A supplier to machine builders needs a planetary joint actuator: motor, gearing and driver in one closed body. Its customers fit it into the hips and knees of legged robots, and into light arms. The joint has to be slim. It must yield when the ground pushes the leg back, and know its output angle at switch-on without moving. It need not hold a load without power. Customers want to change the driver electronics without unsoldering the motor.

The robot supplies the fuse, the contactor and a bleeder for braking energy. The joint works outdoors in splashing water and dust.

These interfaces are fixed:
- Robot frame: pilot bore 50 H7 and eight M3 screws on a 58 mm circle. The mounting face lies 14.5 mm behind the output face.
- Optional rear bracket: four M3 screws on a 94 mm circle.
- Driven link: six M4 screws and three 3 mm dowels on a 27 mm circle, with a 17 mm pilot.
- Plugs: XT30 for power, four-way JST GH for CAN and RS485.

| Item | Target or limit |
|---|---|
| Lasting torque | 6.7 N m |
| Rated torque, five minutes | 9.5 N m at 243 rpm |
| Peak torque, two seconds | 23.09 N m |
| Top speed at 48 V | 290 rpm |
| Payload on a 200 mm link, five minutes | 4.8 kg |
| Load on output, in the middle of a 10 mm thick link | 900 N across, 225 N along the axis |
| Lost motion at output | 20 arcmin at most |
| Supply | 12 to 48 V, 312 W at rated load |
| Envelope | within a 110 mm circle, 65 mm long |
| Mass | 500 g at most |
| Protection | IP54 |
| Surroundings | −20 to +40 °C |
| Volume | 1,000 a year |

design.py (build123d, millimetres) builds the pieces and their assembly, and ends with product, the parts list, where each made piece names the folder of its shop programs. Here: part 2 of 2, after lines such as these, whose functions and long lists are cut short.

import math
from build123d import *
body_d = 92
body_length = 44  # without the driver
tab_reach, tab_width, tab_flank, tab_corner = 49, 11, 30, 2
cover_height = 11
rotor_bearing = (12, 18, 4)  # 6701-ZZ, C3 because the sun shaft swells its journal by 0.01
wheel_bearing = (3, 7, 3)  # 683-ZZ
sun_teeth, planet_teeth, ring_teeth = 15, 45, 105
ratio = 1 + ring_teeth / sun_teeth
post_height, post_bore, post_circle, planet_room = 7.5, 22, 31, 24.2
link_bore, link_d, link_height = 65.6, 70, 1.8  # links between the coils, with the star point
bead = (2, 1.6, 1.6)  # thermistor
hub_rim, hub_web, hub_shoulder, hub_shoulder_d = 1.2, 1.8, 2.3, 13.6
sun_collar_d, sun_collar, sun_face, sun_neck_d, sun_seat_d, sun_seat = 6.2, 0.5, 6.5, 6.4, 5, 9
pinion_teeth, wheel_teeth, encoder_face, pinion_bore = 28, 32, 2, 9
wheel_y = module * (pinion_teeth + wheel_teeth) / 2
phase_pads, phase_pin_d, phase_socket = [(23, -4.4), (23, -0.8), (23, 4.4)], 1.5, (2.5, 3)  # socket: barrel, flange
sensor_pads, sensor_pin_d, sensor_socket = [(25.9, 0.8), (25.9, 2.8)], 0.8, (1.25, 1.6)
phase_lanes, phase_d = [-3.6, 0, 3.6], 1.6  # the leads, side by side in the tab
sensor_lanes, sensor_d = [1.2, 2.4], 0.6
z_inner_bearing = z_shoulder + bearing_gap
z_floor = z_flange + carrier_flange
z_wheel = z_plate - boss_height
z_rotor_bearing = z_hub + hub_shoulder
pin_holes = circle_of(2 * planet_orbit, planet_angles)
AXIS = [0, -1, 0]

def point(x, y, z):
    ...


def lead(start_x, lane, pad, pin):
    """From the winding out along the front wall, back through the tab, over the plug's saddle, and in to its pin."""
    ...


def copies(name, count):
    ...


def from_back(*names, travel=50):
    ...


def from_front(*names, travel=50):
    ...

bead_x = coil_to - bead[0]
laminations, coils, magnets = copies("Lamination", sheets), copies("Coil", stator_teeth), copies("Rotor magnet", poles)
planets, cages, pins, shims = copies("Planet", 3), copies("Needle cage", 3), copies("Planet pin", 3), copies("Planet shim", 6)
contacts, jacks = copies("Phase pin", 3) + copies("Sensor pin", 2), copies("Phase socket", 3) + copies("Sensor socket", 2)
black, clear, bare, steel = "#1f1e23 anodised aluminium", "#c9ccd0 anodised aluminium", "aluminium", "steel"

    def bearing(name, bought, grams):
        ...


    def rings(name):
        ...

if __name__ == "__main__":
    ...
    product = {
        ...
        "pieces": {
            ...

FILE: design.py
            "Ring gear": {"folder": "ring_gear", "material": "alloy steel 42CrMo4", "finish": steel},  # 30 HRC bears its 540 MPa of contact stress at peak
            "Gear cover": {"folder": "gear_cover", "material": "aluminium 6061-T6", "finish": bare},
            "Planet": {"folder": "planet", "material": "case-hardening steel 16MnCr5", "finish": steel},
            "Sun shaft": {"folder": "sun_shaft", "material": "case-hardening steel 16MnCr5", "finish": steel},
            "Carrier": {"folder": "carrier", "material": "aluminium 7075-T6", "finish": clear},
            "Carrier plate": {"folder": "carrier_plate", "material": "aluminium 7075-T6", "finish": bare},
            "Clamp plate": {"folder": "clamp_plate", "material": "aluminium 7075-T6", "finish": clear},
            "Rotor hub": {"folder": "rotor_hub", "material": "aluminium 7075-T6", "finish": bare},
            "Rotor yoke": {"folder": "rotor_yoke", "material": "mild steel S235", "finish": "zinc steel"},
            "Encoder pinion": {"folder": "encoder_pinion", "material": "brass C360", "finish": "brass"},
            "Encoder wheel": {"folder": "encoder_wheel", "material": "aluminium 7075-T6", "finish": bare},
            "Driver board": {"folder": "driver_board", "material": "FR4", "finish": "black plastic"},
            "Thermal pad": {"folder": "thermal_pad", "material": "silicone", "finish": "light blue rubber"},
            "Socket seal": {"folder": "socket_seal", "material": "foam", "finish": "black rubber"},
            "Coil": {"bought": "enamelled copper wire 0.55, winding of 16 turns over a 0.15 aramid slot liner", "material": "copper", "finish": "copper", "grams": 0.86},
            "Coil links": {"bought": "enamelled copper wire 0.55, sleeved links and star point", "material": "copper", "finish": "copper", "grams": 1.5},
            "Thermistor": {"bought": "NTC thermistor 10 k, bead", "finish": "black plastic", "grams": 0.05},
            "Rotor magnet": {"bought": "neodymium arc magnet N45SH 8 x 4.6 x 1.5", "finish": "nickel", "grams": 0.42},
            "Encoder magnet": {"bought": "neodymium disc magnet N35SH 6 x 2.5, magnetised across", "finish": "nickel", "grams": 0.53},
            "Wheel magnet": {"bought": "neodymium disc magnet N35SH 3 x 2, magnetised across", "finish": "nickel", "grams": 0.11},
            **bearing("Front bearing", "ball bearing 6807-2RS C3 35 x 47 x 7", 27),
            **bearing("Output bearing", "ball bearing 6707-2RS C3 35 x 44 x 5", 15),
            **bearing("Sun bearing", "BEARING 695", 2.3),
            **bearing("Rotor bearing", "ball bearing 6701-ZZ C3 12 x 18 x 4", 3),
            **bearing("Wheel bearing", "BEARING 683", 0.45),
            "Wave washer": {"bought": "wave spring washer 14.5 x 17.9 x 0.2, crest to crest, two turns, free height 2.8", "material": "spring steel", "finish": "blackened steel", "grams": 0.28, "flexible": True},
            "Needle cage": {"bought": "needle roller bearing K4x7x7", "finish": steel, "grams": 0.5},
            "Planet shim": {"bought": "shim washer DIN 988 4 x 8 x 0.2", "material": "spring steel", "finish": steel},
            "Planet pin": {"bought": "hardened needle roller DIN 5402-3 NRB 4 x 11.8 G2", "material": "bearing steel 100Cr6", "finish": steel},
            "Preload shim": {"bought": "shim washer 35 x 38.5 x 0.3, from a set in steps of 0.02", "material": "spring steel", "finish": steel},
            # All screws go in with medium-strength thread locker; gears and needles run in grease
            "Housing screw": {"bought": "ISO4762 M3x10", "finish": "blackened steel"},
            "Cover screw": {"bought": "ISO4762 M2x12", "finish": "stainless steel"},
            "Board screw": {"bought": "ISO4762 M2x8", "finish": "stainless steel"},
            "Plug screw": {"bought": "ISO4762 M2x6", "finish": "stainless steel"},
            "Clamp screw": {"bought": "ISO10642 M2.5x8", "finish": "blackened steel"},
            "Carrier screw": {"bought": "ISO10642 M2.5x8", "finish": "blackened steel"},
            "Board spacer": {"bought": "round spacer 2.2 x 4 x 3.5", "material": "aluminium 6061-T6", "finish": bare},
            "Power socket": {"bought": "AMASS XT30PW-M connector, 15 A, 30 A peak", "finish": "#f0b428 plastic", "grams": 1.1},
            "Phase pin": {"bought": "gold-plated contact pin 1.5 x 12", "material": "brass C360", "finish": "brass"},
            "Sensor pin": {"bought": "gold-plated contact pin 0.8 x 12", "material": "brass C360", "finish": "brass"},
            "Phase socket": {"bought": "pin receptacle connector for a 1.5 pin, open bottom, 20 A", "material": "brass C360", "finish": "brass"},
            "Sensor socket": {"bought": "pin receptacle connector for a 0.8 pin, open bottom, 4 A", "material": "brass C360", "finish": "brass"},
            "Lead potting": {"bought": "black epoxy potting compound", "material": "resin", "finish": "black plastic"},
            "Sealant": {"bought": "black butyl sealant, non-setting", "material": "rubber", "finish": "black rubber"},
            "Signal socket": {"bought": "JST GH SM04B-GHS-TB connector, 4 ways", "finish": "white plastic", "grams": 0.2},
        },
        "bodies": {
            "housing": ["Housing-1"],
            "output": ["Carrier-1", "Carrier plate-1", "Clamp plate-1", "Preload shim-1", "Sun bearing outer ring-1", *pins, *shims,
                       "Front bearing inner ring-1", "Output bearing inner ring-1", *copies("Clamp screw", 3), *copies("Carrier screw", 3)],
            # The sun shaft slides into its bearing, so that the rotor lifts out; the wave washer presses its collar on the ring
            "rotor": ["Sun shaft-1", "Rotor hub-1", "Rotor yoke-1", *magnets, "Sun bearing inner ring-1",
                      "Rotor bearing inner ring-1", "Encoder pinion-1", "Encoder magnet-1"],
            **{f"planet {k + 1}": [planets[k], cages[k]] for k in range(3)},
            "encoder wheel": ["Encoder wheel-1", "Wheel bearing inner ring-1", "Wheel magnet-1"],
        },
        "joins": [
            ["Ring gear-1", "Housing-1", "glue"],  # retaining compound, which sets after the ring has settled on the turning planets
            ["Gear cover-1", "Housing-1", "glue"],
            *[[name, "Housing-1", "glue"] for name in laminations],
            *[[a, b, "glue"] for a, b in zip(laminations, laminations[1:])],
            *[[name, laminations[0], "glue"] for name in coils],  # wound round the whole stack and varnished
            ["Coil links-1", "Coil-1", "solder"],  # they run through all coils, twelve to a phase; only the ends are soldered
            ["Lead potting-1", "Housing-1", "glue"],
            ["Thermistor-1", "Coil-1", "glue"],
            *[[f"{name} bearing outer ring-1", "Housing-1", how] for name in ("Front", "Output") for how in ("press", "glue")],
            *[[f"{name} bearing inner ring-1", "Carrier-1", "press"] for name in ("Front", "Output")],
            *[[pin, side, "press"] for pin in pins for side in ("Carrier-1", "Carrier plate-1")],
            ["Sun bearing outer ring-1", "Carrier-1", "press"],
            ["Sun shaft-1", "Rotor hub-1", "press"],
            ["Rotor yoke-1", "Rotor hub-1", "press"],
            ["Rotor yoke-1", "Rotor hub-1", "glue"],  # frost takes half of the press
            *[[name, "Rotor yoke-1", "glue"] for name in magnets],  # north and south in turn
            ["Rotor bearing inner ring-1", "Rotor hub-1", "press"],
            ["Encoder pinion-1", "Rotor hub-1", "glue"],  # it turns only the encoder wheel
            ["Encoder magnet-1", "Rotor hub-1", "glue"],
            ["Wheel bearing outer ring-1", "Rear plate-1", "glue"],
            ["Wheel bearing inner ring-1", "Encoder wheel-1", "glue"],
            ["Wheel magnet-1", "Encoder wheel-1", "glue"],
            *[[pin, "Motor plug-1", "glue"] for pin in contacts],  # epoxy; the floor of each hole bears the plugging force
            *[[jack, "Driver board-1", "solder"] for jack in jacks],
            ["Power socket-1", "Driver board-1", "solder"],
            ["Signal socket-1", "Driver board-1", "solder"],
            *[["Sealant-1", name, "glue"] for name in ("Power socket-1", "Signal socket-1", "Driver board-1", "Driver cover-1")],  # it only clings
            ["Thermal pad-1", "Driver cover-1", "glue"],
            ["Socket seal-1", "Rear plate-1", "glue"],
            ["Rear plate-1", "Housing-1", "glue"],  # non-setting flange sealant for IP54; the screws hold, and it parts by hand
            ["Driver cover-1", "Rear plate-1", "glue"],  # the same flange sealant
        ],
        "joints": [
            {"name": "output", "type": "hinge", "on": "housing", "moves": "output", "at": point(0, 0, z_inner_bearing), "axis": AXIS},
            {"name": "rotor", "type": "hinge", "on": "housing", "moves": "rotor", "at": point(0, 0, z_rotor_bearing + rotor_bearing[2] / 2), "axis": AXIS},
            *[{"name": f"planet {k + 1}", "type": "hinge", "on": "output", "moves": f"planet {k + 1}", "at": point(*xy, z_floor + post_height / 2), "axis": AXIS}
              for k, xy in enumerate(pin_holes)],
            {"name": "encoder wheel", "type": "hinge", "on": "housing", "moves": "encoder wheel", "at": point(0, wheel_y, z_wheel + wheel_bearing[2] / 2), "axis": AXIS},
        ],
        "couples": [
            {"follows": "rotor", "drive": "output", "ratio": ratio, "between": ["Sun shaft-1", "Planet-1"], "planet": True},
            *[{"follows": f"planet {k + 1}", "drive": "output", "ratio": -ring_teeth / planet_teeth, "between": [planets[k], "Ring gear-1"], "planet": True} for k in range(3)],
            {"follows": "encoder wheel", "drive": "rotor", "ratio": -pinion_teeth / wheel_teeth, "between": ["Encoder wheel-1", "Encoder pinion-1"]},
        ],
        # 1.3 N m an ampere at the output. The rated torque lasts five minutes, 6.7 N m for good, the peak two seconds.
        # The winding alone reaches 288 rpm at 48 V; near top speed the controller weakens the field, with about 3.5 A.
        "drives": [{"joint": "output", "by": ["Lamination-12", "Rotor yoke-1"], "rated": 9.5, "peak": 23.09, "speed": 290 * 6, "brake": False}],
        "tools": [{"on": "Clamp plate-1", "at": point(0, 0, 0), "payload_kg": 4.8}],
        "carries": [{"on": ["Clamp plate-1"], "newtons": 900}, {"on": ["Clamp plate-1"], "newtons": 225, "way": AXIS}],
        # Supply: 48 V (12 to 48), 6.5 A rated, from the robot's fuse and contactor to the XT30 socket; that contactor is the stop circuit.
        # The robot's precharge resistor bridges the contactor, and its bleeder hangs on the actuator's side of it.
        # Over 53 V the controller shorts the phases, so that braking heats the winding and not the bus; until then the surge diode
        # holds the bus under 78 V. The gate driver bears 80 V, and all else on the bus 100 V.
        # 48 V feeds the gate driver and six MOSFETs; their three phases, 18.86 A at peak, reach the winding by 20 A sockets, pins and 0.75 mm2 leads.
        # 5 V, 0.3 A, from the step-down converter feeds the CAN transceiver and a regulator;
        # its 3.3 V, 0.2 A, feeds the controller, the RS485 transceiver and both angle sensors.
        # The angle sensors sit on the board over their magnets. The thermistor reaches the controller by two 0.08 mm2 leads and the same plug.
        # CAN and RS485 end at the GH socket, each pair with a TVS array just behind it. There is no brake and no fan.
        "cables": [
            *[{"d": phase_d, "finish": f"{colour} plastic", "through": lead(math.sqrt((link_d / 2) ** 2 - lane ** 2), lane, pad, phase_pin_d)}
              for lane, pad, colour in zip(phase_lanes, phase_pads, ("red", "yellow", "blue"))],
            *[{"d": sensor_d, "finish": "white plastic", "through": lead(bead_x + bead[0] / 2, lane, pad, sensor_pin_d)}
              for lane, pad in zip(sensor_lanes, sensor_pads)],
        ],
        "order": [
            {"put": ["Housing-1"]},
            {"group": "stator", "steps": [
                {"put": laminations[:1]},
                *[from_back(name, travel=10) for name in laminations[1:]],
                {"put": coils, "in_place": "wound"},
                {"put": ["Coil links-1"], "in_place": "wound"},
                from_front("Thermistor-1")]},
            from_back("@stator"),
            {"put": ["Lead potting-1"], "in_place": "poured"},  # a paste, laid over the leads, which stand straight up out of the tab
            from_back(*rings("Output bearing")),
            {"group": "carrier", "steps": [
                {"put": ["Carrier-1"]},
                from_back(*rings("Sun bearing")),
                from_back(*pins),
                from_back(*shims[:3]),
                from_back(*cages),
                from_back(*planets),
                from_back(*shims[3:]),
                from_back("Carrier plate-1"),  # the one that was reamed with this carrier, mark on mark
                from_back(*copies("Carrier screw", 3))]},
            from_back("@carrier"),  # a sleeve backs the bearing's inner ring; the planets meet nothing yet
            from_front(*rings("Front bearing")),
            from_front("Preload shim-1"),
            from_front("Clamp plate-1"),
            from_front(*copies("Clamp screw", 3)),
            from_back("Ring gear-1"),  # without force, with the planets in sight and free to turn
            from_back("Gear cover-1"),
            {"group": "rotor", "steps": [
                {"put": ["Rotor hub-1"]},
                from_front("Sun shaft-1"),
                from_front("Rotor yoke-1"),
                from_front(*magnets),
                from_back("Encoder magnet-1"),
                from_back(*rings("Rotor bearing"))]},
            from_back("@rotor"),  # on the lowering tool; the sun is in the gear cover's bore 2 mm before the magnets reach the stack
            from_back("Motor plug-1"),
            from_back(*contacts),  # each is already soldered to its lead, which folds over the saddle in plain sight
            {"group": "rear plate", "steps": [
                {"put": ["Rear plate-1"]},
                from_front("Wave washer-1"),  # the seat centres it, and grease keeps it there
                from_front(*rings("Wheel bearing")),
                from_back("Encoder wheel-1"),
                from_back("Wheel magnet-1")]},
            from_back("@rear plate"),
            from_back(*copies("Housing screw", 4)),
            from_back(*copies("Plug screw", 2)),
            from_back("Encoder pinion-1"),
            from_back(*copies("Board spacer", 4), "Socket seal-1"),
            {"group": "driver", "steps": [
                {"put": ["Driver board-1"]},
                from_front(*jacks),
                from_back("Signal socket-1"),
                from_back("Power socket-1")]},
            from_back("@driver"),  # it plugs on to the five pins
            from_back(*copies("Board screw", 4)),
            {"group": "cover", "steps": [{"put": ["Driver cover-1"]}, from_front("Thermal pad-1")]},
            from_back("@cover"),
            from_back(*copies("Cover screw", 4)),
            {"put": ["Sealant-1"], "in_place": "poured"},  # from a nozzle
        ],
        "show": [
            {"move": {"output": 90}, "seconds": 1.2},
            {"move": {"output": -60}, "seconds": 1.4},
            {"move": {"output": 360}, "seconds": 3.4},
        ],
        # The pin holes are reamed with the plate screwed on the empty carrier; the two are then marked, and stay a pair
        "tolerances": {
            "together": [["Carrier", "Carrier plate"]],
            "Rotor hub": {"features": [{"at": [0, sun_seat_d / 2, hub_shoulder], "size": "H7"}]},  # the broached hole, across its flats as well
        },
        "spec": {
            "size": [body_d / 2 + tab_reach, body_length + cover_height, body_d],
            "grams": 450,
            "volts": 48,
            "watts": 312,
            "ip": 54,
            "loads": [{"joint": "output", "newton_metres": 23.09}],
            "mates": [["Housing-1", "PCD 58"], ["Housing-1", "PCD 94"], ["Carrier-1", "PCD 27"]],
        },
    }
